**Kick-off: electric weeding bed**

A start-up wants to rent machines to organic market gardens. It needs a battery-driven weeding bed: a carrier that straddles one crop bed and creeps along while two people lie face down on it and weed by hand. The first machines must be with growers next spring. We then build about 20 a year. Production cost should stay below €16,000 each.

**Field and riders**
- Wheels run in 300 mm paths at 1,500 mm centres. Crops fill the middle 0.95 m of the bed and stand up to 350 mm tall.
- Payload is 300 kg: two riders, 1.60 to 1.95 m tall, and their crates (600 x 400 x 200 mm).
- At the lowest setting, a rider's chest lies no more than 400 mm above the soil.
- One rider must be able to sit and plant from a crate instead.
- The machine also hoes three strips behind the riders, 30 mm deep, set anywhere across 750 mm, in crops up to 200 mm tall.

**Driving**
- Top speed is about 2 km/h. Fully loaded, it climbs a 10% slope on soft soil.
- It turns at the headland under its own power.
- One charge lasts six hours at 0.3 km/h, hoeing included. It recharges overnight.

**Limits**
- It passes tunnel doorways 3.0 m wide and 2.2 m high with its sun cover up.
- With the cover off, it fits a trailer bed of 3.5 x 1.9 m that carries 700 kg.
- The cover gives shade and keeps off showers, in winds up to 12 m/s.

**Safety and upkeep**
- Each rider, and a person at the front, can stop the machine. It stops by itself if a rider falls off.
- Gaps between moving parts follow EN 349.
- A dead machine can be pushed.
- It lives in mud, dust and rain, and growers repair it with ordinary tools.

---

**What the bed asks of the frame**

I allow 500 kg for the empty machine, so 800 kg loaded, or 7.85 kN. That averages 2 kN a wheel, and about 2.5 kN at the rear by estimate. I double these for ruts and allow 1 kN sideways.

The paths fix the track at 1,500 mm. Crop 350 mm tall rules out any low axle across the bed, so the frame is a bridge: a portal in front, a raised deck behind, and a side rail over each path.

Riders must lie within 400 mm of the soil, yet pass over 350 mm of crop. The carrier tube, couch and pad together stack 243 mm high. Fixed couches that cleared the crop would put the chest at 593 mm, so the couches need a lift.

For steering I compare a steered front axle with free casters. The axle needs a linkage and an actuator, and still turns wide. With casters, the speed difference between two driven rear wheels does the steering. The casters have 120 mm of trail and a 30 mm kingpin in two taper bearings. On a bump, 4 kN x 120 mm and a side push of 1 kN x 456 mm combine to 662 N m, or 250 MPa on the pin's 2,651 mm³. That comes back with every rut, at a shoulder, so the pin is 42CrMo4. Its fatigue there and at the crown's weld must be worked out before release.

**Keeping the motors out of the crop**

On soft soil I take a rolling resistance of 0.15. With a 10% slope, each rear wheel needs 7.85 kN x 0.3 m / 2 x 0.25 = 294 N m. A 750 W motor gives 2.4 N m. Through a 50:1 planetary gearbox and a 45/13 chain stage at 91%, that becomes about 375 N m, and 3,000 rpm becomes 2 km/h.

A gearmotor on the wheel's axle would be simpler. But its 120 mm gearbox would hang 240 mm above the soil, and the unit is 367 mm long, so it would reach well into the crop. The chain lifts it 348 mm. It also lets me buy a catalogue gearbox, which suits the cost target better than a special wheel drive.

The chain pulls 375 N m / 0.114 m = 3.3 kN, and 5.3 kN at the 600 N m peak. I therefore buy the gearbox with taper bearings rated for 6 kN at mid-shaft. The wheel runs on its own 35 mm axle in two 6207 bearings, so its load never reaches the gearbox.

The chain runs in a closed steel case. The case's 8 mm plate could not carry the wheel's load and side push alone, so the case wall and two ribs are welded to it as stiffeners. A jack screw can lift the gearmotor by 20 mm as the chain wears, and a plug in the lid lets the grower feel and oil the chain.

**Two people on a lift**

Four corner actuators would cost twice as much as two and be harder to keep in step. I use two 50 mm masts, one at each side rail, with a sleeve sliding on each. The payload's middle lies 460 mm ahead of the masts and the actuators stand 105 mm behind. Each sleeve has acetal bushes 760 mm apart, so the payload alone puts 1.47 kN x 565 / 760 = 1.1 kN on a bush.

Payload and carrier weigh about 4.1 kN by estimate, against two self-locking actuators of 4 kN each. The travel is 400 mm.

The harsh case is the hoes. The lift can press them onto hard ground until they carry the rear of the machine, an estimated 5.3 kN. That bends the masts to an estimated 317 MPa, too close to S355's yield under two riders. So the masts are 42CrMo4, quenched and tempered to yield at 650 MPa or more. The carrier tubes are S355, while most of the frame is cheaper S235.

Each couch is a bent 40 mm tube on a pivot, tilted by hand from -2 to +4 degrees and held by an 8 mm plunger. A rider of 1,200 N on the front edge of the chest pad loads that pin with 1,200 x 960 / 875 = 1.3 kN, or 26 MPa in shear. The head rest slides 50 mm each way.

For planting, a crate tray stands over the left couch, with a foot board on each side of it. When two people lie down, the tray moves to a socket on a side rail.

The three hoes clamp to a rear toolbar with U-bolts. A stone shears an M6 bolt: 20.1 mm² x 480 MPa x 45 mm = 434 N m, about half of what bends the 25 mm shank.

**Twenty a year, without tooling**

Castings would need patterns and time we don't have before spring. The frame is sawn square and rectangular tube with straight or single-mitre ends. Brackets are laser-cut plate, boxes are folded sheet, and hubs, housings and spacers are turned. One lug shape serves both the actuators and the couch pivots. Masts are drawn tube, quenched and tempered, then ground and hard-chromed. Wheels, gearmotors, chains, actuators and electrics are bought, apart from one small control board of our own.

**Power, stops and leads**

At 0.3 km/h, rolling takes 1.18 kN. I assume 0.5 kN for the hoes. That is 140 W at the ground, 280 W at half efficiency, and about 345 W with the controls: 2.1 kWh in six hours. Four iron-phosphate blocks of 12.8 V and 50 Ah hold 2.56 kWh and weigh 24 kg. Lead would weigh more than twice as much. A 13 A charger fills them in about four hours.

There are stop buttons on the front console and beside each couch. Riders steer with radio pendants, whose wrist cords stop the machine if someone falls off. Radio also means that no lead crosses to the moving couches. The actuators' cases stand on the frame, so their leads don't move either. Levers release the wheel brakes for pushing, and an interlock then keeps the drives dead.

**Letting the masts set the width**

Two welded sleeves on two masts would jam if the rails were forced to a nominal spacing. So I slide the masts through the carrier first and set the rails onto them. The rails then bolt between portal and rear frame through 14 mm holes for M12 bolts. Once these are tight, the flanges are drilled together and pinned. Drives, casters and couches are built on the bench and bolted on, and come off the same way for repair.

**Check against the brief**

- Paths: met along the bed, where the trailing casters with their axle bolts reach 127 mm inboard of the path's middle. In a headland turn they swing out by more than 300 mm.
- Crop: met. The chain cases leave 1,090 mm between them. With the lift up, the drawn-up hoes clear 420 mm.
- Chest height: met, 343 mm with the couch level.
- Payload: met by calculation for lift, couches (1,200 N x 450 mm / 4,660 mm³ = 116 MPa of 235 in the tube) and drive, but not yet for the frame under the doubled wheel loads, for the carrier when the hoes meet hard ground, nor for the masts when one outer hoe meets a stone.
- Rider heights: to be tested with people.
- Sitting and planting: provided, with tray and foot boards. The pads lie only about 140 to 180 mm above the boards, so the seat is to be tested with people.
- Hoeing: met for width and crop height. The hoes set across 870 mm. At 40 mm depth, the lowest part over the crop passes at about 265 mm. How well the clamp screws hold that depth is to be tested.
- Speed: met, 1.96 km/h.
- Slope: met on torque, 323 of 375 N m even if the empty machine weighs 577 kg. Grip is to be tested.
- Headland turn: to be tested. Turning about the rear axle on soft soil takes all the rated torque by estimate, so the motors' heat must be worked out first.
- Six hours: to be tested. The 2.1 of 2.56 kWh, or 2.2 at 577 kg, rests on an assumed hoe draft and efficiency. Overnight charging: met with a separate 13 A charger.
- Doorway: met, 2.07 m high and 2.45 m wide, or 2.65 m with the tray on the right rail.
- Trailer: met, 3.13 x 1.71 m. The canopy comes off at four M8 bolts.
- Mass: to be weighed. The pieces add up to an estimated 577 kg without cables. The trailer's 700 kg leaves 123 kg for them. But this is 77 kg over my allowance, so wheel loads and stresses must be recalculated.
- Shade: met on the awning's side, for sun above 37 degrees. On the right, the curtain shades the couch's outer edge only above 75 degrees, so it must be longer. From ahead, the sun reaches the head pads below about 79 degrees, so the roof must reach further forward. Showers: to be tested with a hose. A flat roof would hold water, so a ridge bar lifts the cloth 148 mm above the roof rails. Over 760 mm that is a fall of one in five, and it drains as long as the cloth sags by less than a quarter of the rise, 37 mm. Ties through the cloth would leak, so they hold it to the roof bars by loops welded to its underside.
- Wind: met by calculation for the posts, which see about 110 N each at 12 m/s: x 970 mm / 785 mm³, that is 136 MPa in the spigots, where even S355 bears 345 at this thickness. The added cloth for shade must still be reckoned in. Cloth, clips and ties are to be tested.
- Stops, fall-off stop and pushing: provided; to be tested.
- EN 349: shown only in part. I set 25 mm for fingers at the lift and 130 mm for feet. Missed for arms, which need 120 mm: fully lowered, the carrier leaves 100 mm above the soil and the tilt stays as little as 56. The lift must stop higher and the stays be shallower; the whole machine still needs a risk assessment.
- Mud, rain and repair: sealed bearings, a closed chain case and bolted units; to be tested in the field.
- Cost: not costed. Prices against the €16,000, and delivery times for next spring, must be asked of suppliers. Stock tube, laser-cut plate, shared lugs and catalogue drives serve it.

I see three weak spots, and all stay open. On level hard ground the masts bear about half of their yield stress, but a stone under one outer hoe loads the nearer mast harder still. Before release masts, sockets, yokes, sleeves and carrier tubes must be worked out for that stone. None of these parts in the model is yet. The chain cases hang 149 mm above the bed's edges; growers must say whether their beds allow it. And the pinned side rails are matched to their own machine, so a spare must be drilled in place, which the start-up has yet to agree to.

design.py (build123d, millimetres) builds the pieces and their assembly, and ends with product, the parts list, where each made piece names the folder of its shop programs. Part 1 of 5:

FILE: design.py
"""Electric weeding bed: a straddle carrier with two driven wheels, two casters, two couches on a lift and a sun roof.

X runs across the bed toward the awning (the machine's left), Y toward the rear, Z up. The origin is on the soil between the front legs.
"""

import math
from functools import cache

from build123d import *


X, Y, Z = Vector(1, 0, 0), Vector(0, 1, 0), Vector(0, 0, 1)
SIDES = (1, -1)  # left, right
ON_BASE = (Align.CENTER, Align.CENTER, Align.MIN)


def sin(degrees):
    return math.sin(math.radians(degrees))


def cos(degrees):
    return math.cos(math.radians(degrees))


def tan(degrees):
    return math.tan(math.radians(degrees))


def corners(x, y):
    return [(a * x, b * y) for a in SIDES for b in SIDES]


def circle_of(diameter, angles, centre=(0, 0)):
    return [(centre[0] + diameter / 2 * cos(a), centre[1] + diameter / 2 * sin(a)) for a in angles]


# Stock. Hollow sections are (width, height, wall, corner radius), round tubes (diameter, wall), and bars have no wall
TUBE, DEEP, CARRIER, LIGHT, ROOF_BAR = 80, 100, 60, 40, 25
FRAME_TUBE, DEEP_TUBE, DECK_TUBE, BEARER_TUBE = (TUBE, TUBE, 3, 6), (DEEP, TUBE, 3, 6), (TUBE, TUBE, 2, 4), (LIGHT, CARRIER, 3, 6)
CARRIER_TUBE, LIGHT_TUBE, TRAY_SOCKET_TUBE = (CARRIER, CARRIER, 3, 6), (LIGHT, LIGHT, 3, 6), (45, 45, 2, 4)
SHANK_BAR, HOLDER_TUBE, STEM_TUBE = (25, 25, 0, 1), (32, 32, 3, 5), (32, 32, 2, 4)
POST_TUBE, ROOF_TUBE, EAVE_TUBE, SPIGOT_BAR = (ROOF_BAR, ROOF_BAR, 2, 3), (ROOF_BAR, ROOF_BAR, 1.5, 3), (ROOF_BAR, 2.5), (20, 0)
MAST_STOCK, MAST_D, SLEEVE_TUBE = (50.8, 6.35), 50, (70, 5)
MAST_GROUND = MAST_D - 0.08  # 0.02 of hard chrome brings it to 50 f7, which is 49.95 to 49.975
MAST_TUBE = (MAST_GROUND, MAST_STOCK[1] - (MAST_STOCK[0] - MAST_GROUND) / 2)
THIN, SHEET, STRIP, GUSSET, PLATE, THICK, HEAVY = 1, 2, 3, 5, 8, 10, 16
CLEAR = {3: 3.4, 4: 4.5, 5: 5.5, 6: 6.6, 8: 9, 10: 11, 12: 13, 20: 20.5}
PITCH = {3: 0.5, 4: 0.7, 5: 0.8, 6: 1, 8: 1.25, 10: 1.5, 12: 1.75, 16: 1.5, 20: 2.5, 25: 1.5}
RIVET_NUT = {5: (7, 12), 6: (9, 14)}  # hole, length
RIVET_HEAD, RIVET_END = (10, 1), 5  # of the closed M5 rivet nuts whose flat heads a cover is screwed against
CLINCH_NUT = {4: (5.4, 7.9), 5: (6.4, 8.7)}  # hole, body; in sheet
COVER_PLAY, EYE_PLAY = RIVET_HEAD[1], 0.6  # a side: of a hood over its tray, and of an eye between two lugs
CAP_LIP = 3  # of the plugs in open tube ends
WELD_GAP, PILOT_PLAY = 0.4, 0.3  # on the diameter of a cut hole that a tube or pin is welded into, or that takes a pilot

# Main sizes
TRACK, WHEELBASE, TRAIL = 1500, 2260, 120
SIDE_X, AXLE_Y = TRACK / 2, TRAIL + WHEELBASE
FRONT_WHEEL_D, REAR_WHEEL_D, TYRE_WIDTH = 400, 600, 150
INNER_X, OUTER_X = SIDE_X - TUBE / 2, SIDE_X + TUBE / 2

# Front portal
BEAM_TOP, FOOT_Z, ARM_Z, DROP_Y, DROP_BOTTOM = 1100, 460, 540, 540, 120
BEAM_LENGTH, LEG_LENGTH = 2 * OUTER_X, BEAM_TOP - DEEP - FOOT_Z - THICK
ARM_LENGTH, DROP_LENGTH, CORNER_MITRE = DROP_Y - TUBE / 2, ARM_Z - DROP_BOTTOM, 45
FOOT_D, FOOT_BOLTS = 150, corners(54, 28)
LEAD, LEAD_TIE, CONSOLE_LEAD_Y = 7, (7.6, 1.5), 62  # plugged leads are tied along the frame; the ties' width and thickness
ARM_TIES, DROP_TIE, RAIL_TIES, RISER_TIES = (200, 420), 365, (860, 1230), (440, 710)
STOP_Z, STOP_EARS, STOP_SOCKET = 440, 40, (16, 30, 28)  # stop buttons beside the couches

# Side rails, bolted between the portal and the rear frame
RAIL_Z, FLANGE_SIZE, FLANGE_BOLTS = 200, 150, corners(57, 50)
FLANGE_HOLE, FLANGE_VENT = 14, 50  # wide holes, so that the rails keep the spacing that the carrier's sleeves give them
FLANGE_PIN, FLANGE_PINS = 10, [(s * 57, 0) for s in SIDES]  # spring pins, drilled through both flanges once the bolts are tight
RAIL_START = DROP_Y + TUBE / 2 + 2 * THICK

# Rear frame
LEAN, KNEE_Y, DECK_Z, DECK_END, RISER_LENGTH = 15, 1940, 910, 2800, 830
DECK_TOP, KNEE_MITRE = DECK_Z + TUBE / 2, (90 - LEAN) / 2
RISER_UP, RISER_FRONT = Vector(0, sin(LEAN), cos(LEAN)), Vector(0, -cos(LEAN), sin(LEAN))
RISER_FOOT = Vector(0, KNEE_Y, DECK_Z) - RISER_UP * RISER_LENGTH
RAIL_END = KNEE_Y - (DECK_Z - RAIL_Z) * tan(LEAN) - (TUBE / 2 + 2 * THICK) / cos(LEAN)
RAIL_LENGTH, DECK_RAIL_LENGTH = RAIL_END - RAIL_START, DECK_END - KNEE_Y
RISER_FLANGE = (Vector(0, RAIL_END, RAIL_Z) - RISER_FOOT).dot(RISER_UP)
STAY_Z, STAY_END = 710, 2460
STAY_START = KNEE_Y - (DECK_Z - STAY_Z) * tan(LEAN) + TUBE / 2 / cos(LEAN)
STAY_LENGTH = STAY_END - STAY_START
DECK_BEAM_PITCH, BEARER_X = 760, 450
DECK_BEAM_LENGTH, BEARER_LENGTH = 2 * INNER_X, DECK_BEAM_PITCH - TUBE

# Casters
FORK_GAP, CROWN_TOP, CROWN_LENGTH, CHEEK_NOSE = 170, 436, 130, 36
CHEEK_HEIGHT = CROWN_TOP - HEAVY / 2 - FRONT_WHEEL_D / 2
TAPER_BEARING = (30, 62, 17.25)  # ISO 355 30206
SWIVEL_D, SWIVEL_FLANGE, SWIVEL_HEIGHT, SWIVEL_BORE, SWIVEL_SEAL = 72, 14, 92, 54, (45, 62, 7)
KINGPIN_COLLAR, KINGPIN_SPAN, KINGPIN_THREAD, KINGPIN_END = 20, 94, 20, 34
LOWER_CONE_Z = CROWN_TOP + KINGPIN_COLLAR
UPPER_CONE_Z = LOWER_CONE_Z + KINGPIN_SPAN
WHEEL_BEARING = (20, 47, 14)  # ISO 15 6204
FRONT_HUB, SPACER_D, SPACER_BORE, FRONT_BOLT = 130, 26.9, 20.5, 220

# Drive units, about the axle on the drive plate's outer face, Z outward, Y up
DRIVE_X = 650
CHAIN_PITCH, ROLLER_D, TOOTH_WIDTH, LINKS = 15.875, 10.16, 9, 74  # ISO 606 10B-1
PINION_TEETH, SPROCKET_TEETH, GEAR_RATIO, CENTRES = 13, 45, 50, 348
TENSION_BACK, TENSION_TRAVEL, TENSION_SLOT = 2, 20, 11.5  # the take-up covers 3% of wear in the chain
CASE_CENTRES = CENTRES + TENSION_TRAVEL
CASE_LOW_R, CASE_TOP_R, CASE_DEPTH, CASE_LAND, SEAM_GAP = 145, 105, 87, 10, 0.4
GASKET_SQUEEZE, COLLAR_D, RIB = 0.6, 176, (60, 225, 60)  # rib: its lap on the case, its length beyond, its height
LID_SEAT = CASE_DEPTH + STRIP - GASKET_SQUEEZE
CASE_TAPER = math.degrees(math.asin((CASE_LOW_R - CASE_TOP_R) / CASE_CENTRES))
MOUNT_WIDTH, MOUNT_FROM, MOUNT_TO, MOUNT_RADIUS = 140, 370, 640, 10
MOUNT_BOLTS = [(s * 24, y) for y in (425, 595) for s in SIDES]
LID_POSTS = circle_of(272, (-50, -130)) + [(s * x, y) for x, y in ((122, 130), (107, 260)) for s in SIDES] + circle_of(192, (55, 125), (0, CASE_CENTRES))
LID_POST_D, MOTOR_POST_D, POST_SPIGOT, MOTOR_POST_LENGTH, MOTOR_POSTS = 14, 20, 10, 65, corners(76, 36)
MOTOR_PLATE_WIDTH, MOTOR_PLATE_TOP, MOTOR_PLATE_FOOT, TENSION_MIDDLE = 184, 58, -74, (TENSION_TRAVEL - TENSION_BACK) / 2
JACK_LUG, JACK_Y, JACK_SCREW_Z, JACK_SCREW = (36, MOTOR_POST_LENGTH + 16), CENTRES + MOTOR_PLATE_FOOT - 14, MOTOR_POST_LENGTH + PLATE / 2, 60
INSPECTION_AT, INSPECTION_HOLE = (70, 170), 40  # in the lid, to feel the chain's slack and oil it
GEARBOX_Z = -(PLATE + MOTOR_POST_LENGTH + PLATE)
# The chain pulls 3.3 kN at the rated torque and 5.3 kN at the peak. The gearbox's tapered roller bearings take 6 kN at the middle of its shaft, and the teeth lie nearer than that.
GEARBOX_D, GEARBOX_LENGTH, GEARBOX_PILOT, GEARBOX_SHAFT, GEARBOX_SCREWS = 120, 140, 90, 32, circle_of(108, range(45, 360, 90))
GEARBOX_PILOT_HEIGHT, GEARBOX_SHOULDER, GEARBOX_SHAFT_END, GEARBOX_TAP = 10, (45, 12), 70, (8, 16)
MOTOR_D, MOTOR_LENGTH, MOTOR_FLANGE, MOTOR_SCREWS, MOTOR_TAIL = 76, 150, 80, circle_of(90, range(45, 360, 90)), 77
MOTOR_PLUGS, MOTOR_PLUG_TOP = {"motor": -120, "brake": -175, "encoder": -210}, 53
RELEASE_TURN, RELEASE_ARM, RELEASE_PEG = 60, (46, 12), (28, 6)  # the brake's hand release: its arm's length and width, its stops' radius and size
CLAMP_SCREW_AT, CLAMP_SLIT, CLAMP_ACCESS = (14, -3, 14 - GEARBOX_LENGTH), 1.5, 10  # the gearbox's hub clamps the motor's shaft
PINION_KEY, PINION_KEY_Z, PINION_SCREW_Z, PINION_SCREW, PINION_HUB, PINION_LENGTH = (10, 8, 50), 39, 23, 6, 48, 30  # DIN 6885 A
PINION_Z = GEARBOX_SHOULDER[1] + PINION_LENGTH - TOOTH_WIDTH / 2  # its hub stops on the shaft's shoulder
CHAIN_Z = GEARBOX_Z + PINION_Z
AXLE_BEARING, AXLE_BALL, AXLE_SEAL = (35, 72, 17), 11, (50, 72, 8)  # ISO 15 6207, DIN 3760
BEARING_SPAN, AXLE_COLLAR, SPROCKET_HUB, SPROCKET_BACK = 61, 42, 80, CHAIN_Z + TOOTH_WIDTH / 2 - 40
INNER_BEARING_Z = -PLATE
OUTER_BEARING_Z = INNER_BEARING_Z + AXLE_BEARING[2] + BEARING_SPAN
HOUSING_PILOT, HOUSING_D, HOUSING_FLANGE, HOUSING_LENGTH, HOUSING_BORE, HOUSING_SCREWS = 85, 88, (138, 12), 100, 64, circle_of(114, range(0, 360, 60))
HUB_Z, HUB_FACE, HUB_FLANGE, HUB_PILOT, HUB_END = OUTER_BEARING_Z + AXLE_BEARING[2], 136, (145, 14), 67, 147
WHEEL_BOLTS, RIM_DISC, HUB_PLATE_D = circle_of(112, range(90, 450, 72)), 4, 190  # 5 x 112 wheel fitting
AXLE_KEY, KEY_DEPTH, KEY_TOP = (10, 8, 36), 5, 20.8  # DIN 6885 B, in opposite pairs, in seats that run out of the axle's ends
AXLE_KEY_ZS, AXLE_SEAT = (SPROCKET_BACK + AXLE_KEY[2] / 2 + 0.3, HUB_END - AXLE_KEY[2] / 2 - 0.3), (*AXLE_KEY[:2], AXLE_KEY[2] + AXLE_KEY[0])
END_WASHER, END_TAP = (50, 6), (12, 28, 36)  # thread, its depth, drilled depth
REAR_RIM_D, FRONT_RIM_D, TYRE_LUGS, LUG_HEIGHT = 380, 204, 16, 18

# Mud scrapers
SCRAPER_AT, SCRAPER_BOLT_PITCH, SCRAPER_SLOT, SCRAPER_PLAY = 255, 44, 6, 0.2
SCRAPER_CENTRE = RISER_FOOT + RISER_UP * SCRAPER_AT
# The blade's edge lies BLADE_DIP below the axle, and leans BLADE_RAKE from the radius against the tread: the gap opens behind it, and stones can't wedge in reverse either
BLADE_SIZE, BLADE_GAP, BLADE_DIP, BLADE_RAKE, BLADE_LAP = (140, 100), 10, 15, 20, 45
BLADE_SLOPE = BLADE_DIP + BLADE_RAKE
BLADE_UP = Vector(cos(BLADE_SLOPE), sin(BLADE_SLOPE))
BLADE_ROOT = Vector(AXLE_Y - SCRAPER_CENTRE.Y, REAR_WHEEL_D / 2 - SCRAPER_CENTRE.Z) - Vector(cos(BLADE_DIP), sin(BLADE_DIP)) * (REAR_WHEEL_D / 2 + BLADE_GAP) - BLADE_UP * BLADE_SIZE[1]
CRUSH_TUBE = (16, 2.5)  # welded through the riser, to bear the bolts

# Lift
MAST_X, MAST_Y, MAST_SOCKET_FOOT, MAST_BOLT_Z = 660, 1500, 150, 199
MAST_SOCKET_D, MAST_SOCKET_LENGTH, MAST_SOCKET_FLOOR, MAST_SOCKET_BORE = 65, 105, (40, 10), MAST_D  # bored H8
MAST_FOOT = MAST_SOCKET_FOOT + MAST_SOCKET_FLOOR[1]
LIFT_DOWN, LIFT_UP = 100, 300
YOKE_ZS, YOKE_HALF, YOKE_ROOT, RAM_OFFSET = (158, 232), 45, 300, 105
FINGER_GAP = 25  # EN 349: between the carrier and what it passes or nears
LUG_HEIGHT_TO_PIN, LUG_R, LUG_FOOT, PIN_HOLE = 30, 17, 44, 12.3
RAM_Z, RAM_CLOSED, RAM_EYE, RAM_OUTLET = YOKE_ZS[1] + PLATE + LUG_HEIGHT_TO_PIN, 570, 24, (30, 0, 55)
RAM_TOP = RAM_Z + RAM_CLOSED + LIFT_DOWN
GUIDE_LENGTH, GUIDE_LIP, GUIDE_PLAY, GUIDE_SEAT, WIPER = 50, 10, 0.3, 62, (MAST_TUBE[0], 60, 7)  # a bush and a wiper at each end of the sleeve run on the chromed mast
SLEEVE_FOOT, SLEEVE_TOP = MAST_SOCKET_FOOT + MAST_SOCKET_LENGTH + LIFT_DOWN + FINGER_GAP + GUIDE_LIP, 1200
SLEEVE_LENGTH, SLEEVE_BORE = SLEEVE_TOP - SLEEVE_FOOT, SLEEVE_TUBE[0] - 2 * SLEEVE_TUBE[1]
MAST_LENGTH = SLEEVE_TOP + GUIDE_LIP + LIFT_UP + 10 - MAST_FOOT
RAM_PIN, PIVOT_PIN = (12, 45, 16), (12, 60, 16)  # ISO 7379: shoulder, its length, length of the M10 thread

# Carrier and hoes. Its tubes are S355: lowered onto hard ground, the hoes carry the rear of the machine
CARRIER_Z, CARRIER_X, CARRIER_FRONT, LINK_LENGTH, LINK_YOKE_ZS = 230, 550, 720, 390, (465, 630)
KNEE_REACH = 170
CARRIER_TOP = CARRIER_Z + CARRIER / 2
CROSS_TUBE_LENGTH, SIDE_TUBE_LENGTH = 2 * CARRIER_X + CARRIER, MAST_Y - CARRIER_FRONT - CARRIER
TOOLBAR_Y, TOOLBAR_ARM_X = 2175, 480  # behind the couches and the workers' feet; its arms keep the hoes clear of the chain cases
TOOLBAR_LENGTH, TOOLBAR_ARM_LENGTH = 2 * TOOLBAR_ARM_X + CARRIER, TOOLBAR_Y - MAST_Y - CARRIER
HOE_XS, HOE_TRAVEL = (435, 0, -435), 270  # U-bolts set the hoes to the rows, anywhere between the arms; let right down and 40 deep, they leave 310 under the carrier
HOE_CLAMP, U_BOLT_X, U_BOLT, U_BOLT_LEG = (110, 104), 40, 10, 23
HOE_PIVOT, SHEAR_ARM, HOE_PIVOT_HOLE, SHEAR_HOLE = (33, 20), 45, 10.2, 6.2  # from the middle of the toolbar's rear face; the M6 8.8 bolt shears at 430 N m, half of what bends the shank
HOE_CHEEK, HOE_EAR = 17, (48, 15)  # how far they reach from the pivot and the shear bolt
HOLDER_Y, HOLDER_FOOT, HOLDER_LENGTH, HOLDER_SCREW = 72, 170, 80, 40
SHANK_FOOT, SHANK_PIN, SHANK_CAP = 148, (6, 36), (14, 1.5)  # drawn up, for weeding by hand; the cap's depth and wall
SHANK_PINS = (HOLDER_FOOT - SHANK_PIN[0] / 2 - SHANK_FOOT, HOLDER_FOOT + HOLDER_LENGTH + HOE_TRAVEL + SHANK_PIN[0] / 2 - SHANK_FOOT)
SHANK_LENGTH, HOE_FOOT, SWEEP_SCREWS = SHANK_PINS[1] + 20, (36, 80), [(0, s * 28) for s in SIDES]
SWEEP_RAKE, SWEEP_THICKNESS, SWEEP_BEVEL, SWEEP_TIP, SWEEP_WING = 12, 4, 25, (0, -80), (80, 50)

# Couches, about their pivots
COUCH_X, PIVOT_Z = 310, CARRIER_TOP + LUG_HEIGHT_TO_PIN
SPINE_FRONT, SPINE_KNEE, SPINE_REAR, SPINE_RISE, SPINE_SLOPE, SPINE_RADIUS = -915, -90, 440, 75, 12, 120
SPINE_HIP = SPINE_KNEE - SPINE_RISE / tan(SPINE_SLOPE)
TILT_RADIUS, INDEX_RADIUS, TILT_RANGE, TILT_STEP, STAY_MARGIN = 845, 875, (-2, 4), 2, 22
TILT_DROP = 20  # of the guide screw and plunger below the pivot; it keeps the finger gap under the spine at the lowest tilt
GUIDE_SCREW, GUIDE_SLOT, STAY_PLAY = (12, 12, 16), 13.4, 0.75  # ISO 7379: shoulder, its length, length of the M10 thread
INDEX_PIN, INDEX_HOLE, INDEX_STROKE = 8, (11, 8.4), 10
LONG_PAD, THIGH_PAD, HEAD_PAD = (300, 500, 60), (300, 300, 60), (220, 110, 40)  # width, length, corner
LONG_PAD_PLATES, THIGH_PAD_PLATES, HEAD_PAD_PLATES = (-160, 160), (-90, 90), (0,)
CHEST_PAD_Y, SHIN_PAD_Y, FACE_GAP, HEAD_TRAVEL = -710, 200, 200, 50  # the head rest slides so far each way, for workers of 1.60 to 1.95 m
HEAD_PAD_Y = CHEST_PAD_Y - LONG_PAD[1] / 2 - FACE_GAP - HEAD_PAD[1] / 2
HEAD_FRAME, HEAD_FRAME_SHEET, HEAD_FRAME_BAR, HEAD_FRAME_REAR = (240, 275), 6, (32, 36, 60), SPINE_FRONT - HEAD_TRAVEL  # bars: at the sides, at the rear, under the pad
HEAD_FRAME_TOP, HEAD_KNOB_Y, STEM_LENGTH, STEM_FRONT = SPINE_RISE - STEM_TUBE[0] / 2, -700, 375, HEAD_FRAME_REAR - HEAD_FRAME_BAR[1] + 4
STEM_SCREW_Y, STEM_SLOT = -800, (2 * HEAD_TRAVEL + 5, 8)  # an M5 screw in the spine ends the travel; the slot clears it when the knob clamps the stem
PENDANT, PENDANT_X, PENDANT_STUDS, PENDANT_STUD, PENDANT_MAGNET = (70, 130, 36), 165, [(s * 20, 0) for s in SIDES], 8, (25, 7)
BOARD, FOAM, CLOTH, PAD_EDGE, PAD_PLATE, PAD_SCREW_X, T_NUT_D = 12, 40, 1, 10, (200, 50), 80, 7.5

# Crate tray, over the left couch for a worker who sits and plants
CRATE, TRAY_TILT, TRAY_X = (600, 400, 200), 15, 350
TRAY_AHEAD = 80  # of its arm: standing on a side rail, tray and crate leave the finger gap to the rising carrier
TRAY_SIZE, TRAY_LIPS = (CRATE[0] + 14, CRATE[1] + 12), {"front": 60, "rear": 50, "side": 30}
TRAY_POST_LENGTH, TRAY_ARM_LENGTH, TRAY_SOCKET_LENGTH, TRAY_KNOB_Z, SOCKET_DRAIN_Z, CRATE_STOP = 270, 590, 140, 80, 14, (60, 44)
SIDE_SOCKET_X, SIDE_SOCKET_YS = OUTER_X - TRAY_SOCKET_TUBE[0] / 2, (1300, 900)  # on the left and right rail: turned a quarter, the tray stands there beside a lying worker, between stop button and mast
# The seated worker's foot boards, one each side of the couch: the inner bridges both cross tubes, the outer lies on the side tube, flush outside, and leaves 130 to the rail (EN 349)
FOOT_BOARD_WIDTH, FOOT_BOARD_LIP, FOOT_BOARD_HOLE, FOOT_BOARD_PITCH = 130, 40, 24, 60
INNER_BOARD, OUTER_BOARD = (90, 700, 820), (515, 760, 550)  # middle across the bed, front end, length

# Front shelf and console
SHELF_REACH, SHELF_HALF, SHELF_LIP, SHELF_ROOT, SHELF_SCREWS = 315, OUTER_X + 5, 22, 122, (-680, -340, 0, 340, 680)
CONSOLE, CONSOLE_X, CONSOLE_FLOOR, CONSOLE_LID_LIP = (196, 290, 160), 693, 950, 26
CONSOLE_Y = TUBE / 2 + CONSOLE[1] / 2
CONSOLE_SCREWS = [(s * 72, z) for s in SIDES for z in (70, 130)]
CONSOLE_LID_SCREWS, CONSOLE_LID_SCREW_DROP, CONSOLE_LID_WIDTH = (-110, 110), 16, CONSOLE[0] + 2 * (COVER_PLAY + SHEET)
JOYSTICK_AT, TERMINAL_AT, STOP_AT, KEY_AT, RESET_AT = (0, -40), (5, 65), (-55, 105), (-55, -100), (55, -100)
PANEL_HOLE, JOYSTICK_HOLE, TERMINAL_HOLE, CONTROL_SCREW = 22.3, 40, 16, 28  # IEC 60947-5-1 panel hole
CAMERA_AT, HUB_BOX_AT, TERMINAL_STRIP_AT = (20, 70), (-20, -30), (55, 5)
CAMERA_PAN, CAMERA_TILT = 37, 55  # inboard, and forward from plumb: it looks at the middle of the bed, 750 ahead of the legs
CAMERA, CAMERA_DROP, CAMERA_BRACKET, CAMERA_SOCKET = (96, 70, 65), 80, (36, 15), (0, 20, 30)  # bracket: its width, and its reach past the pivot

# Deck: battery hoods at the sides, control box in the middle
HOOD, HOOD_X, HOOD_PITCH, HOOD_GAP, TRAY_RIM, HOOD_SCREW_Z = (340, 370, 166), 620, 380, 4, 32, 16
HOOD_INSET, HOOD_SEAL = 2 * (THIN + COVER_PLAY), (9, 1.5)  # foam tape round the tray's rim, squeezed by a third
HOOD_SCREWS, TRAY_INNER_SCREWS, TRAY_OUTER_SCREWS = (-130, 130), (-155, 70), (SIDE_X - HOOD_X, 150)
BATTERY, BATTERY_POLE, BATTERY_GLAND_X = (208, 229, 138), (70, 100), -105
POLE_THREAD, POLE_FUSE = (8, 12), (24, 20)
BATTERY_X = (HOOD[0] - HOOD_INSET - BATTERY[0]) / 2 - SHEET
STRAP_WIDTH, STRAP_FOOT, STRAP_SCREW, BATTERY_STOP = 40, 34, 137, (20, 100, 25)
BATTERY_PLAY, STRAP_GAP, STRAP_PAD, SIDE_PAD = 2.1, 4.2, (200, 36, 6), (90, 16, 3)  # the foam pads round the battery are squeezed by 30%
CONTROL_HOOD, CONTROL_HOOD_SCREWS, CONTROL_TRAY_SCREWS = (460, 810, 166), (-330, 0, 330), corners(180, DECK_BEAM_PITCH / 2)
GLAND_X, GLAND, MOTOR_GLAND = 192, (16, 20, 9.5, 23), (25, 30, 13.5, 30)  # thread, across flats, bore, length
THREAD_PLAY, PANEL_SOCKET = 0.3, (16, 12)  # a socket's length outside and inside
GLAND_HOLE, MOTOR_GLAND_HOLE = GLAND[0] + THREAD_PLAY, MOTOR_GLAND[0] + THREAD_PLAY
# No lead's plug fits another use's socket: panel thread, barrel, contacts, and the angles of the keyways
SOCKETS = {"lift": (20, 24, 7, (0,)), "console": (20, 18, 12, (0,)), "stop": (16, 14, 5, (0, 135)), "brake": (16, 14, 4, (90, 270)), "encoder": (16, 14, 12, (45,)), "camera": (16, 14, 5, (45,))}
SOCKET_FLATS = {16: 20, 20: 26}
GLAND_YS = {"battery": -300, "lift": -250, "stop": -200, "console": -150, "motor": -40, "brake": 10, "encoder": 60}
CONTROL_GLANDS, MOTOR_GLANDS = [[(s * GLAND_X, GLAND_YS[use]) for s in SIDES] for use in ("battery", "motor")]
CONTROL_SOCKETS = {use: [(s * GLAND_X, GLAND_YS[use]) for s in SIDES] for use in ("lift", "stop", "brake", "encoder")} | {"console": [(GLAND_X, GLAND_YS["console"])]}
# The control tray's rear wall rises into a panel for the isolator and the charging socket, which show in a notch of the hood: widths, and heights above the deck
SWITCH_PANEL, HOOD_NOTCH, PANEL_Y = (220, 120), (190, 105), (CONTROL_HOOD[1] - HOOD_INSET) / 2
EAR, PLUG_HEIGHT = 9, 12
# Bought electrics: size, and where each terminal or socket stands on the top
FUSE = ((70, 36, 32), {"in": (22, 0), "out": (-22, 0)})
BRANCH_FUSES = ((70, 36, 32), {"in": (-26, 0), "precharge": (-9, 0), "control": (9, 0), "charge": (26, 0)})
CONTACTOR = ((56, 60, 66), {"in": (16, -14), "out": (-16, -14), "coil": (-14, 18), "mirror": (14, 18)})
PRECHARGE = ((40, 70, 36), {"in": (0, -24), "out": (0, 0), "coil": (0, 24)})
BUS = ((170, 50, 28), {f"{use} {pole}": (x, y) for use, x in (("left", 70), ("lift", 35), ("charge", 0), ("control", -24), ("right", -48), ("feed", -72)) for pole, y in (("plus", -13), ("minus", 13))})
LIFT_DRIVER = ((130, 70, 34), {"plus": (12, -20), "minus": (-12, -20), "left": (40, 0), "right": (-40, 0), "logic": (-14, 22), "STO": (14, 22)})
WHEEL_DRIVE = ((90, 150, 45), {"plus": (15, -60), "minus": (-15, -60), "motor": (0, -25), "encoder": (0, 25), "logic in": (28, 60), "logic out": (-28, 60), "STO": (0, 60)})
SAFETY_RELAY = ((45, 96, 70), {"left stop": (11, -36), "right stop": (-11, -36), "left STO": (11, -12), "lift STO": (-11, -12), "feedback": (11, 12), "right STO": (-11, 12), "board": (-11, 36)})
CONVERTER = ((80, 90, 35), {"plus": (15, -32), "minus": (-15, -32), "remote": (-10, 30), "out": (20, 30)})
HUB_BOX = ((70, 110, 30), {"CAN": (20, -42), "joystick": (-20, -12), "terminal": (-20, 42), "camera": (0, 16)})
TERMINAL_STRIP = ((36, 120, 24), {"main": (0, -50), "key": (0, -30), "reset": (0, -10), "CAN": (0, 10), "receiver": (0, 30), "stop": (0, 50)})
ISOLATOR, CHARGE_SOCKET = ((56, 56, 45), {"in": (-15, 0), "out": (15, 0)}), ((44, 44, 40), {"plus": (11, -10), "minus": (-11, -10), "pilot": (0, 12)})
ISOLATOR_AT, CHARGE_SOCKET_AT = (48, 72), (-48, 72)  # on the switch panel
FUSE_AT, BRANCH_FUSES_AT, CONTACTOR_AT, PRECHARGE_AT, BUS_AT, LIFT_DRIVER_AT = (115, -295), (0, -295), (-105, -285), (-140, -195), (0, -195), (0, -115)
WHEEL_DRIVE_AT, SAFETY_RELAY_AT, CONVERTER_AT, BOARD_AT = (80, 15), (120, 175), (-140, 175), (0, 190)
EARED = [(FUSE, FUSE_AT), (BRANCH_FUSES, BRANCH_FUSES_AT), (CONTACTOR, CONTACTOR_AT), (PRECHARGE, PRECHARGE_AT), (BUS, BUS_AT), (LIFT_DRIVER, LIFT_DRIVER_AT), (WHEEL_DRIVE, WHEEL_DRIVE_AT), (WHEEL_DRIVE, (-WHEEL_DRIVE_AT[0], WHEEL_DRIVE_AT[1])),
         (SAFETY_RELAY, SAFETY_RELAY_AT), (CONVERTER, CONVERTER_AT)]
KNOB_HOLE, STANDOFF, STANDOFF_D = 30, 12, 4.2
PCB, PCB_HOLES, PCB_HOLE_D = (130, 90, 1.6), corners(60, 40) + [(0, 40), (0, -40)], 3.2
PCB_PLUGS = {"supply": (-46, 37), "relay": (-20, 38), "console": (22, 38), "charger": (46, 38), "right brake": (-47, -38), "contactor": (-33, -38), "precharge": (-16, -38), "drives": (18, -38), "left brake": (44, -38)}

# Canopy
ROOF_Z, ROOF_LENGTH, EAVE_X, EAVE_Z, ROOF_BAR_INSET, ROOF_BAR_COUNT = 1920, 2775, 1575, 1180, 37.5, 4
SPIGOT_LENGTH, SPIGOT_PIN, POST_LIFT = 250, 220, 8  # the spigots are welded through both walls of beam and deck rail, and the posts stand clear of the welds
FRONT_POST_LENGTH, REAR_POST_LENGTH = ROOF_Z - ROOF_BAR - BEAM_TOP - POST_LIFT, ROOF_Z - ROOF_BAR - DECK_TOP - POST_LIFT
ROOF_RAIL_LENGTH, ROOF_BAR_LENGTH, EAVE_LENGTH = ROOF_LENGTH + ROOF_BAR, TRACK - ROOF_BAR, ROOF_LENGTH - ROOF_BAR
STRUT_LENGTH = EAVE_X + 20 - SIDE_X - ROOF_BAR / 2
ROOF_BAR_YS = [ROOF_BAR_INSET + k * (ROOF_LENGTH - 2 * ROOF_BAR_INSET) / (ROOF_BAR_COUNT - 1) for k in range(ROOF_BAR_COUNT)]
TARP, CURTAIN, VALANCE, EAVE_WRAP = 0.8, 470, (230, 310, 300), 200
HEM, CLIP_LENGTH, CLIP_COUNT = 45, 100, 6
ROOF_LOOP, ROOF_LOOP_X, TIE_THICKNESS = (ROOF_BAR - 0.6, 50), 600, 1.2  # loops under the cloth: width, length; they fill the ties, which so keep the cloth from sliding forward
VALANCE_RIM = [(0, VALANCE[0]), (SIDE_X - VALANCE[2], VALANCE[1]), (SIDE_X + VALANCE[2], VALANCE[1]), (TRACK, VALANCE[0])]
AWNING = Vector(EAVE_X - SIDE_X - ROOF_BAR / 2 + ROOF_TUBE[3], ROOF_Z - ROOF_TUBE[3] - EAVE_Z)
AWNING_SLOPE = math.degrees(math.atan2(AWNING.Y, AWNING.X) - math.asin((ROOF_BAR / 2 - ROOF_TUBE[3]) / AWNING.length))
# From the ridge bar the cloth falls by one in five to the outer edges of both roof rails
RIDGE_Z = 2055
RIDGE = Vector(SIDE_X + ROOF_BAR / 2 - ROOF_TUBE[3], RIDGE_Z - ROOF_Z + ROOF_TUBE[3])
ROOF_SLOPE = math.degrees(math.atan2(RIDGE.Y, RIDGE.X) + math.asin((ROOF_BAR / 2 - ROOF_TUBE[3]) / RIDGE.length))
RIDGE_PEAK = RIDGE_Z - ROOF_Z + ROOF_BAR / 2 / cos(ROOF_SLOPE)  # above the roof bars, where the undersides of both slopes would meet


def steps(start, *stations):
    """The half outline of a turned face from z = start, through stations (diameter, z at its end)."""
    points = []
    for diameter, end in stations:
        points += [(diameter / 2, start), (diameter / 2, end)]
        start = end
    return points


def profile(outside, inside=None, chamfer=0.5):
    """The closed (r, z) section of a turned piece, anticlockwise, with a lead-in on every outer edge."""
    points = [Vector(p) for p in outside + (inside[::-1] if inside else [(0, outside[-1][1]), (0, outside[0][1])])]
    section = []
    for before, point, after in zip(points[-1:] + points, points, points[1:] + points[:1]):
        into, out = (point - before).normalized(), (after - point).normalized()
        section += [point - into * chamfer, point + out * chamfer] if point.X and into.cross(out).Z > 0.99 else [point]
    return [(round(p.X, 4), round(p.Y, 4)) for p in section]


# Turned pieces. Bearing seats are k5 to m5, and H7 to N7; the play of slip fits comes off the shaft.
RING_PRESS, CUP_PRESS, SHAFT_PRESS, SLIP = 0.02, 0.04, 0.02, 0.07
AXLE_PRESS, RING_SLIP, RING_FLOAT = 0.01, 0.02, 0.3  # the axle's outer bearing locates it; the inner one's ring floats in its seat
SWIVEL_HOUSING = profile(steps(-SWIVEL_FLANGE, (FOOT_D, 0), (SWIVEL_D, SWIVEL_HEIGHT)),
                         steps(-SWIVEL_FLANGE, (TAPER_BEARING[1] - CUP_PRESS, LOWER_CONE_Z + TAPER_BEARING[2] - FOOT_Z), (SWIVEL_BORE, UPPER_CONE_Z - TAPER_BEARING[2] - FOOT_Z), (TAPER_BEARING[1] - CUP_PRESS, SWIVEL_HEIGHT)), 1)
KINGPIN_SHOULDER = KINGPIN_COLLAR + KINGPIN_SPAN - 3
LOWER_SEAT_END = KINGPIN_COLLAR + TAPER_BEARING[2]  # the upper cone slides, for the nut to set the play
KINGPIN = profile(steps(1 - HEAVY, (TAPER_BEARING[0], 0), (SWIVEL_SEAL[0], KINGPIN_COLLAR), (TAPER_BEARING[0] + SHAFT_PRESS, LOWER_SEAT_END))
                  + steps(LOWER_SEAT_END + 1, (TAPER_BEARING[0] - SLIP, KINGPIN_SHOULDER), (KINGPIN_THREAD, KINGPIN_SHOULDER + KINGPIN_END)), chamfer=1.5)
HUB_SPACER = profile(steps(0, (SPACER_D, FRONT_HUB - 2 * WHEEL_BEARING[2])), steps(0, (SPACER_BORE, FRONT_HUB - 2 * WHEEL_BEARING[2])))
FORK_SPACER = profile(steps(0, (SPACER_D, (FORK_GAP - FRONT_HUB) / 2)), steps(0, (SPACER_BORE, (FORK_GAP - FRONT_HUB) / 2)))
AXLE_HOUSING = profile(steps(INNER_BEARING_Z, (HOUSING_PILOT, 0), HOUSING_FLANGE, (HOUSING_D, HOUSING_LENGTH)),
                       steps(INNER_BEARING_Z, (AXLE_BEARING[1] + RING_SLIP, OUTER_BEARING_Z - BEARING_SPAN + RING_FLOAT), (HOUSING_BORE, OUTER_BEARING_Z), (AXLE_BEARING[1] - AXLE_PRESS, HOUSING_LENGTH)), 1)
AXLE_ENDS = (SPROCKET_BACK + 1, HUB_END - 1)
AXLE = profile(steps(AXLE_ENDS[0], (AXLE_BEARING[0] - SLIP, INNER_BEARING_Z - 1))
               + steps(INNER_BEARING_Z, (AXLE_BEARING[0] + AXLE_PRESS, OUTER_BEARING_Z - BEARING_SPAN), (AXLE_COLLAR, OUTER_BEARING_Z), (AXLE_BEARING[0] + AXLE_PRESS, HUB_Z))
               + steps(HUB_Z + 1, (AXLE_BEARING[0] - SLIP, AXLE_ENDS[1])), chamfer=1)
WHEEL_HUB = profile(steps(HUB_Z, (AXLE_SEAL[0], HUB_FACE - HUB_FLANGE[1]), (HUB_FLANGE[0], HUB_FACE), (HUB_PILOT - 0.2, HUB_END)), steps(HUB_Z, (AXLE_BEARING[0], HUB_END)), 1)
AXLE_WASHER = profile(steps(0, END_WASHER), steps(0, (CLEAR[12], END_WASHER[1])))
SPROCKET_SPACER_D, SPROCKET_SPACER_LENGTH = 45, INNER_BEARING_Z - CHAIN_Z - TOOTH_WIDTH / 2
SPROCKET_SPACER = profile(steps(0, (SPROCKET_SPACER_D, SPROCKET_SPACER_LENGTH)), steps(0, (AXLE_BEARING[0] + 0.2, SPROCKET_SPACER_LENGTH)))
LID_POST = profile(steps(1 - PLATE, (POST_SPIGOT, 0), (LID_POST_D, LID_SEAT)))
MOTOR_POST = profile(steps(1 - PLATE, (POST_SPIGOT, 0), (MOTOR_POST_D, MOTOR_POST_LENGTH)))
LID_POST_TAP, MOTOR_POST_TAP = (6, 16, 21), (10, 24, 31)
GUIDE_BUSH = profile(steps(-GUIDE_LIP, (SLEEVE_TUBE[0], 0), (GUIDE_SEAT - SLIP, GUIDE_LENGTH)), steps(-GUIDE_LIP, (WIPER[1], WIPER[2] - GUIDE_LIP), (MAST_D + GUIDE_PLAY, GUIDE_LENGTH)), 1)
SLEEVE = profile(steps(0, (SLEEVE_TUBE[0], SLEEVE_LENGTH)), steps(0, (GUIDE_SEAT, GUIDE_LENGTH + 2), (SLEEVE_BORE, SLEEVE_LENGTH - GUIDE_LENGTH - 2), (GUIDE_SEAT, SLEEVE_LENGTH)), 0.6)
MAST_SOCKET = profile(steps(0, (MAST_SOCKET_D, MAST_SOCKET_LENGTH)), steps(0, MAST_SOCKET_FLOOR, (MAST_SOCKET_BORE, MAST_SOCKET_LENGTH)), 1)
MAST_CHAMFER, BUSH_SCREW_HOLE = 1, 5.2


# Features that the pieces share


def at(origin, along=Z, across=None):
    """A place whose Z points along, and whose X points across."""
    return Location(Plane(origin, x_dir=across, z_dir=along))


def section_of(stock):
    with BuildSketch() as section:
        if len(stock) == 2:
            Circle(stock[0] / 2)
            if stock[1]:
                Circle(stock[0] / 2 - stock[1], mode=Mode.SUBTRACT)
        else:
            width, height, wall, corner = stock
            RectangleRounded(width, height, corner)
            if wall:
                RectangleRounded(width - 2 * wall, height - 2 * wall, corner - wall, mode=Mode.SUBTRACT)
    return section.sketch


def sawn(stock, length, start=0, end=0):
    """A length of stock along Z; a mitre moves the cut by its tangent times X."""
    extrude(Pos(0, 0, -stock[0]) * section_of(stock), length + 2 * stock[0])
    split(bisect_by=Plane((0, 0, 0), z_dir=(-sin(start), 0, cos(start))), keep=Keep.TOP)
    split(bisect_by=Plane((0, 0, length), z_dir=(-sin(end), 0, cos(end))), keep=Keep.BOTTOM)


def turned(section):
    with BuildSketch(Plane.XZ) as half:
        Polygon(*section, align=None)
    revolve(half.sketch, Axis.Z)


def holes(mouths, along, diameter, depth):
    with Locations(*[at(mouth, along) for mouth in mouths]):
        Cylinder(diameter / 2, depth, align=ON_BASE, mode=Mode.SUBTRACT)


def through(points, diameter, thickness, z=0):
    holes([(x, y, z) for x, y in points], Z, diameter, thickness)


def tapped_end(z, way, thread, depth, drilled):
    """A blind tapped hole on the axis, with the drill's point."""
    core = round(thread - PITCH[thread], 1) / 2
    with BuildSketch(Plane.XZ) as half:
        Polygon(*[(r, z + way * h) for r, h in ((0, 0), (thread / 2, 0), (thread / 2, depth), (core, depth), (core, drilled), (0, drilled + core * tan(20)))][::way], align=None)
    revolve(half.sketch, Axis.Z, mode=Mode.SUBTRACT)


def disc(diameter, z0, z1, centre=(0, 0), mode=Mode.ADD):
    with Locations((*centre, z0)):
        Cylinder(diameter / 2, z1 - z0, align=ON_BASE, mode=mode)


def block(width, length, z0, z1, corner=0, centre=(0, 0), mode=Mode.ADD):
    with BuildSketch(Plane.XY.offset(z0)) as outline:
        with Locations(centre):
            RectangleRounded(width, length, corner) if corner else Rectangle(width, length)
    extrude(outline.sketch, z1 - z0, mode=mode)


def hexagon(flats, z0, z1, mode=Mode.ADD):
    with BuildSketch(Plane.XY.offset(z0)) as outline:
        RegularPolygon(flats / 2, 6, major_radius=False)
    extrude(outline.sketch, z1 - z0, mode=mode)


def band(start, heading, moves, thickness):
    """The section of a folded strip, which lies left of its path. A move is a length, or (angle, inner radius)."""
    point, heading, edges = Vector(start), Vector(heading), []
    first = (point, point + heading.rotate(Axis.Z, 90) * thickness)
    for move in moves:
        left = heading.rotate(Axis.Z, 90)
        if isinstance(move, tuple):
            angle, radius = move
            centre = point + left * (radius + thickness if angle > 0 else -radius)
            edges += [Edge.make_three_point_arc(*[centre + (point + left * side - centre).rotate(Axis.Z, angle * part) for part in (0, 0.5, 1)]) for side in (0, thickness)]
            point, heading = centre + (point - centre).rotate(Axis.Z, angle), heading.rotate(Axis.Z, angle)
        else:
            edges += [Edge.make_line(point + left * side, point + left * side + heading * move) for side in (0, thickness)]
            point += heading * move
    return Face(Wire.combine(edges + [Edge.make_line(*first), Edge.make_line(point, point + heading.rotate(Axis.Z, 90) * thickness)])[0])


def fold(start, end, thickness, heights, way=1, radius=None, wider=0):
    """A wall folded up (way 1) or down (-1) from the edge start to end of a sheet that lies left of it, on Z = 0.

    heights: the wall's outside height, or (distance along the edge, height) for each corner of its rim. wider: how far it reaches past each end, to close a corner.
    """
    start, end, radius = Vector(start), Vector(end), radius or thickness
    along, length, root = (end - start).normalized(), (end - start).length, radius + thickness
    out = along.cross(Z)
    extrude(Plane(start, x_dir=out, z_dir=-along) * band((0, 0), (1, 0), [(90 * way, radius)], thickness), length, along)
    rim = heights if isinstance(heights, list) else [(-wider, heights), (length + wider, heights)]
    corner = start + out * radius + Z * (thickness if way < 0 else 0)
    wall = Wire.make_polygon([corner + along * u + Z * way * h for u, h in [(rim[0][0], root), *rim, (rim[-1][0], root)]])
    extrude(Face(wall), thickness, out)


def pan(width, length, height, thickness):
    """A box folded from one sheet, open at the top, to its outside sizes."""
    x, y = width / 2 - 2 * thickness, length / 2 - 2 * thickness
    block(2 * x, 2 * y, 0, thickness)
    rim = [(-x, -y), (x, -y), (x, y), (-x, y)]
    for start, end in zip(rim, rim[1:] + rim[:1]):
        fold(start, end, thickness, height, wider=thickness - 0.2)


def upright(width, z0, z1, y, thickness, corner, mode=Mode.ADD):
    """A piece of wall across X, from y on, with its corners at z1 rounded."""
    with BuildSketch(Plane.XZ.offset(-y)) as outline:
        with Locations((0, (z0 + z1) / 2)):
            Rectangle(width, abs(z1 - z0))
        fillet(outline.vertices().group_by(Axis.Y)[-1 if z1 > z0 else 0], corner)
    extrude(outline.sketch, thickness, Y, mode=mode)


def socket_holes(sockets, thickness):
    for use, places in sockets.items():
        through(places, SOCKETS[use][0] + THREAD_PLAY, thickness)


def side_holes(width, ys, z, diameter, thickness):
    for s in SIDES:
        holes([(s * width / 2, y, z) for y in ys], -s * X, diameter, thickness)


def around(centre, offsets):
    return [(centre[0] + x, centre[1] + y) for x, y in offsets]


def pair(half, along_y=False):
    return [(0, s * half) if along_y else (s * half, 0) for s in SIDES]


def ears(unit, centre=(0, 0)):
    """The two fixing holes of a bought electric unit."""
    return around(centre, pair(unit[0][0] / 2 + EAR))


# Front portal


@cache
def make_front_beam():
    with BuildPart() as beam:
        sawn(DEEP_TUBE, BEAM_LENGTH)
        holes([(DEEP / 2, 0, OUTER_X + x) for x in SHELF_SCREWS], -X, RIVET_NUT[6][0], DEEP_TUBE[2])
        holes([(CONSOLE_FLOOR + z - BEAM_TOP + DEEP / 2, -TUBE / 2, OUTER_X + CONSOLE_X + x) for x, z in CONSOLE_SCREWS], Y, RIVET_NUT[6][0], DEEP_TUBE[2])
        holes([(DEEP / 2, 0, OUTER_X + s * SIDE_X) for s in SIDES], -X, SPIGOT_BAR[0] + WELD_GAP, DEEP)
    return beam.part


@cache
def make_leg():
    with BuildPart() as leg:
        sawn(FRAME_TUBE, LEG_LENGTH)
    return leg.part


@cache
def make_leg_foot():
    with BuildPart() as foot:
        disc(FOOT_D, 0, THICK)
        through([(0, 0)], SWIVEL_D + WELD_GAP, THICK)
        through(FOOT_BOLTS, CLEAR[10], THICK)
    return foot.part


@cache
def make_front_arm():
    with BuildPart() as arm:
        sawn(FRAME_TUBE, ARM_LENGTH, end=CORNER_MITRE)
    return arm.part


@cache
def make_drop():
    with BuildPart() as drop:
        sawn(FRAME_TUBE, DROP_LENGTH, end=CORNER_MITRE)
        holes([(TUBE / 2, 0, STOP_Z - DROP_BOTTOM + s * STOP_EARS) for s in SIDES], -X, RIVET_NUT[5][0], FRAME_TUBE[2])
    return drop.part


@cache
def make_flange():
    with BuildPart() as flange:
        block(FLANGE_SIZE, FLANGE_SIZE, 0, THICK, corner=14)
        through(FLANGE_BOLTS, FLANGE_HOLE, THICK)
        through(FLANGE_PINS, FLANGE_PIN, THICK)
        through([(0, 0)], FLANGE_VENT, THICK)
    return flange.part


# Side rails and masts


@cache
def make_side_rail():
    with BuildPart() as rail:
        sawn(DEEP_TUBE, RAIL_LENGTH, end=LEAN)
    return rail.part


@cache
def make_mast_yoke():
    """Carries the mast's socket and the actuator's foot, from the rail's inner face."""
    with BuildPart() as yoke:
        with BuildSketch() as outline:
            rail, rear = INNER_X - MAST_X, RAM_OFFSET + LUG_FOOT / 2 + 12
            Polygon((-YOKE_HALF, -YOKE_HALF), (rail - 15, rear - YOKE_ROOT), (rail, rear - YOKE_ROOT), (rail, rear), (-YOKE_HALF, rear), align=None)
            fillet(outline.vertices().group_by(Axis.X)[0], 20)
            Circle((MAST_SOCKET_D + WELD_GAP) / 2, mode=Mode.SUBTRACT)
        extrude(amount=PLATE)
    return yoke.part


@cache
def make_yoke_web():
    """Stands between the two yokes, under the actuator's foot."""
    with BuildPart() as web:
        width = INNER_X - MAST_X + 30
        block(width, YOKE_ZS[1] - YOKE_ZS[0] - PLATE, 0, GUSSET, centre=(width / 2, 0))
    return web.part


@cache
def make_mast_socket():
    """Bored after welding; the mast stands on its shoulder."""
    with BuildPart() as socket:
        turned(MAST_SOCKET)
        holes([(0, -MAST_SOCKET_D, MAST_BOLT_Z - MAST_SOCKET_FOOT)], Y, CLEAR[10], 2 * MAST_SOCKET_D)
    return socket.part


@cache
def make_lug():
    """Stands in pairs for the actuators' eyes and the couches' pivots."""
    with BuildPart() as lug:
        with BuildSketch():
            Polygon((-LUG_FOOT / 2, -LUG_HEIGHT_TO_PIN), (LUG_FOOT / 2, -LUG_HEIGHT_TO_PIN), (LUG_R, 0), (-LUG_R, 0), align=None)
            Circle(LUG_R)
            Circle(PIN_HOLE / 2, mode=Mode.SUBTRACT)
        extrude(amount=PLATE)
    return lug.part


@cache
def make_mast():
    with BuildPart() as mast:
        sawn(MAST_TUBE, MAST_LENGTH)
        chamfer(mast.edges().filter_by(GeomType.CIRCLE).group_by(SortBy.RADIUS)[-1], MAST_CHAMFER)
        holes([(0, -MAST_TUBE[0], MAST_BOLT_Z - MAST_FOOT)], Y, CLEAR[10], 2 * MAST_TUBE[0])
    return mast.part


@cache
def make_guide_bush():
    with BuildPart() as bush:
        turned(GUIDE_BUSH)
        holes([(0, -GUIDE_SEAT, GUIDE_LENGTH / 2)], Y, BUSH_SCREW_HOLE, 2 * GUIDE_SEAT)
    return bush.part


# Rear frame


@cache
def make_riser():
    with BuildPart() as riser:
        sawn(FRAME_TUBE, RISER_LENGTH, end=KNEE_MITRE)
        holes([(0, -TUBE / 2, SCRAPER_AT + s * SCRAPER_BOLT_PITCH / 2) for s in SIDES], Y, CRUSH_TUBE[0] + WELD_GAP, TUBE)
    return riser.part

@cache
def make_crush_tube():
    with BuildPart() as tube:
        sawn(CRUSH_TUBE, TUBE)
    return tube.part


@cache
def make_deck_rail():
    with BuildPart() as rail:
        sawn(FRAME_TUBE, DECK_RAIL_LENGTH, start=-KNEE_MITRE)
        holes([(TUBE / 2, 0, AXLE_Y - KNEE_Y + y) for y in tray_screw_ys(TRAY_OUTER_SCREWS)], -X, RIVET_NUT[6][0], FRAME_TUBE[2])
        holes([(TUBE / 2, 0, ROOF_LENGTH - KNEE_Y)], -X, SPIGOT_BAR[0] + WELD_GAP, TUBE)
    return rail.part


def tray_screw_ys(screws):
    return [a * HOOD_PITCH / 2 + b * screws[1] for a in SIDES for b in SIDES]


@cache
def make_deck_beam():
    with BuildPart() as beam:
        sawn(DECK_TUBE, DECK_BEAM_LENGTH)
        holes([(TUBE / 2, 0, INNER_X + s * CONTROL_TRAY_SCREWS[0][0]) for s in SIDES], -X, RIVET_NUT[6][0], DECK_TUBE[2])
    return beam.part


@cache
def make_deck_bearer():
    with BuildPart() as bearer:
        sawn(BEARER_TUBE, BEARER_LENGTH)
        holes([(LIGHT / 2, HOOD_X + TRAY_INNER_SCREWS[0] - BEARER_X, BEARER_LENGTH / 2 + y) for y in tray_screw_ys(TRAY_INNER_SCREWS)], -X, RIVET_NUT[6][0], BEARER_TUBE[2])
    return bearer.part


@cache
def make_stay():
    with BuildPart() as stay:
        sawn(FRAME_TUBE, STAY_LENGTH, start=LEAN)
    return stay.part


@cache
def make_drive_mount():
    """A channel between the stay and the deck rail."""
    with BuildPart() as mount:
        flat = MOUNT_WIDTH / 2 - MOUNT_RADIUS - PLATE
        block(2 * flat, MOUNT_TO - MOUNT_FROM, 0, PLATE, centre=(0, (MOUNT_FROM + MOUNT_TO) / 2))
        fold((flat, MOUNT_FROM), (flat, MOUNT_TO), PLATE, INNER_X - DRIVE_X, radius=MOUNT_RADIUS)
        fold((-flat, MOUNT_TO), (-flat, MOUNT_FROM), PLATE, INNER_X - DRIVE_X, radius=MOUNT_RADIUS)
        through(MOUNT_BOLTS, CLEAR[12], PLATE)
    return mount.part


# Casters


@cache
def make_swivel_housing():
    with BuildPart() as housing:
        turned(SWIVEL_HOUSING)
        through(FOOT_BOLTS, 10, SWIVEL_FLANGE, -SWIVEL_FLANGE)
    return housing.part


@cache
def make_kingpin():
    with BuildPart() as kingpin:
        turned(KINGPIN)
    return kingpin.part


@cache
def make_fork_crown():
    with BuildPart() as crown:
        block(FORK_GAP, CROWN_LENGTH, 0, HEAVY, corner=2)
        through([(0, 0)], TAPER_BEARING[0] + WELD_GAP, HEAVY)
    return crown.part


@cache
def make_fork_cheek():
    """About the wheel's axle; the crown lies ahead by the trail."""
    with BuildPart() as cheek:
        with BuildSketch() as outline:
            rake = math.degrees(math.atan2(TRAIL, CHEEK_HEIGHT))
            nose = Vector(cos(rake), sin(rake)) * CHEEK_NOSE
            front, rear = -TRAIL - CROWN_LENGTH / 2, -TRAIL + CROWN_LENGTH / 2
            Polygon(-nose, nose, (rear, CHEEK_HEIGHT), (front, CHEEK_HEIGHT), (front, CHEEK_HEIGHT - 35), align=None)
            fillet(outline.vertices().group_by(Axis.Y)[-1], 4)
            Circle(CHEEK_NOSE)
            Circle(CLEAR[20] / 2, mode=Mode.SUBTRACT)
        extrude(amount=PLATE)
    return cheek.part


@cache
def make_hub_spacer():
    with BuildPart() as spacer:
        turned(HUB_SPACER)
    return spacer.part


@cache
def make_fork_spacer():
    with BuildPart() as spacer:
        turned(FORK_SPACER)
    return spacer.part


# Drive units


def two_circles(low, top, centres=CASE_CENTRES):
    """The outline round the axle and the pinion."""
    taper = math.degrees(math.asin((low - top) / centres))
    a, b = circle_of(2 * low, (taper, -90, 180 - taper)), circle_of(2 * top, (180 - taper, 90, taper), (0, centres))
    with BuildSketch() as outline:
        with BuildLine():
            ThreePointArc(*a[::-1])
            Line(a[0], b[2])
            ThreePointArc(*b[::-1])
            Line(b[0], a[2])
        make_face()
    return outline.sketch


@cache
def make_drive_plate():
    with BuildPart() as plate:
        rim, top = CASE_TOP_R + STRIP + CASE_LAND, MOUNT_TO - 25
        extrude(two_circles(CASE_LOW_R + STRIP + CASE_LAND, rim), PLATE, Z)
        with BuildSketch() as tail:
            x, y = circle_of(2 * rim, [CASE_TAPER], (0, CASE_CENTRES))[0]
            narrow = x - (top - y) * tan(CASE_TAPER)
            Polygon((-x, y), (x, y), (narrow, top), (-narrow, top), align=None)
            fillet(tail.vertices().group_by(Axis.Y)[-1], 8)
        extrude(amount=PLATE)
        through([(0, 0)], HOUSING_PILOT + PILOT_PLAY, PLATE)
        through(HOUSING_SCREWS, 8, PLATE)
        through(MOUNT_BOLTS, CLEAR[12], PLATE)
        through(LID_POSTS + around((0, CENTRES), MOTOR_POSTS), POST_SPIGOT + WELD_GAP, PLATE)
    return plate.part


@cache
def make_case_band():
    """The chain case's wall, rolled from one strip, with its seam in the middle of one side."""
    with BuildPart() as wall:
        side = CASE_CENTRES * cos(CASE_TAPER)
        moves = [(side - SEAM_GAP) / 2, (180 - 2 * CASE_TAPER, CASE_TOP_R), side, (180 + 2 * CASE_TAPER, CASE_LOW_R), (side - SEAM_GAP) / 2]
        extrude(Plane.XZ * band((SEAM_GAP / 2, 0), (1, 0), moves, STRIP), CASE_DEPTH, Y)
    return wall.part


@cache
def make_case_rib():
    """Carries a side of the case on to the upper mounting screws."""
    with BuildPart() as rib:
        lap, length, height = RIB
        with BuildSketch():
            Polygon((-lap, 0), (length, 0), (length, 15), (lap, height), (-lap, height), align=None)
        extrude(amount=GUSSET)
    return rib.part


@cache
def make_lid_post():
    with BuildPart() as post:
        turned(LID_POST)
        tapped_end(LID_SEAT, -1, *LID_POST_TAP)
    return post.part


@cache
def make_motor_post():
    with BuildPart() as post:
        turned(MOTOR_POST)
        tapped_end(MOTOR_POST_LENGTH, -1, *MOTOR_POST_TAP)
    return post.part


@cache
def make_motor_plate():
    """The jack screw pushes it up in its slots to tension the chain."""
    with BuildPart() as plate:
        with BuildSketch():
            with Locations((0, (MOTOR_PLATE_TOP + MOTOR_PLATE_FOOT) / 2)):
                RectangleRounded(MOTOR_PLATE_WIDTH, MOTOR_PLATE_TOP - MOTOR_PLATE_FOOT, 20)
            Circle((GEARBOX_PILOT + PILOT_PLAY) / 2, mode=Mode.SUBTRACT)
            with Locations(*GEARBOX_SCREWS):
                Circle(CLEAR[GEARBOX_TAP[0]] / 2, mode=Mode.SUBTRACT)
            with Locations(*around((0, -TENSION_MIDDLE), MOTOR_POSTS)):
                SlotCenterToCenter(TENSION_BACK + TENSION_TRAVEL, TENSION_SLOT, rotation=90, mode=Mode.SUBTRACT)
        extrude(amount=PLATE)
    return plate.part


@cache
def make_jack_lug():
    """Stands on the drive plate between the chain's runs."""
    with BuildPart() as lug:
        with BuildSketch() as outline:
            Rectangle(*JACK_LUG, align=(Align.CENTER, Align.MIN))
            fillet(outline.vertices().group_by(Axis.Y)[-1], 10)
        extrude(amount=THICK)
        through([(0, JACK_SCREW_Z)], 8, THICK)
    return lug.part


@cache
def make_case_gasket():
    """Nitrile, for the chain's oil. The lid bears on the posts, and squeezes it by a fifth on the case's wall."""
    with BuildPart() as gasket:
        extrude(two_circles(CASE_LOW_R + STRIP + 3, CASE_TOP_R + STRIP + 3), STRIP, Z)
        extrude(two_circles(CASE_LOW_R - 25, CASE_TOP_R - 25), STRIP, Z, mode=Mode.SUBTRACT)
        through(LID_POSTS, LID_POST_D + 0.4, STRIP)
    return gasket.part


@cache
def make_case_lid():
    with BuildPart() as lid:
        extrude(two_circles(CASE_LOW_R + STRIP + 3, CASE_TOP_R + STRIP + 3), STRIP, Z)
        with BuildSketch():
            with Locations((0, CENTRES + TENSION_MIDDLE)):
                SlotCenterToCenter(TENSION_BACK + TENSION_TRAVEL, GEARBOX_D + 2, rotation=90)
        extrude(amount=STRIP, mode=Mode.SUBTRACT)
        through([INSPECTION_AT], INSPECTION_HOLE, STRIP)
        through(LID_POSTS, CLEAR[6], STRIP)
    return lid.part


@cache
def make_gearbox_collar():
    """Stretches onto the gearbox, and covers the lid's opening at any tension of the chain."""
    with BuildPart() as collar:
        disc(COLLAR_D, 0, STRIP)
        through([(0, 0)], GEARBOX_D - 2.6, STRIP)
    return collar.part


@cache
def make_axle_housing():
    with BuildPart() as housing:
        turned(AXLE_HOUSING)
        through(HOUSING_SCREWS, CLEAR[8], HOUSING_FLANGE[1])
    return housing.part
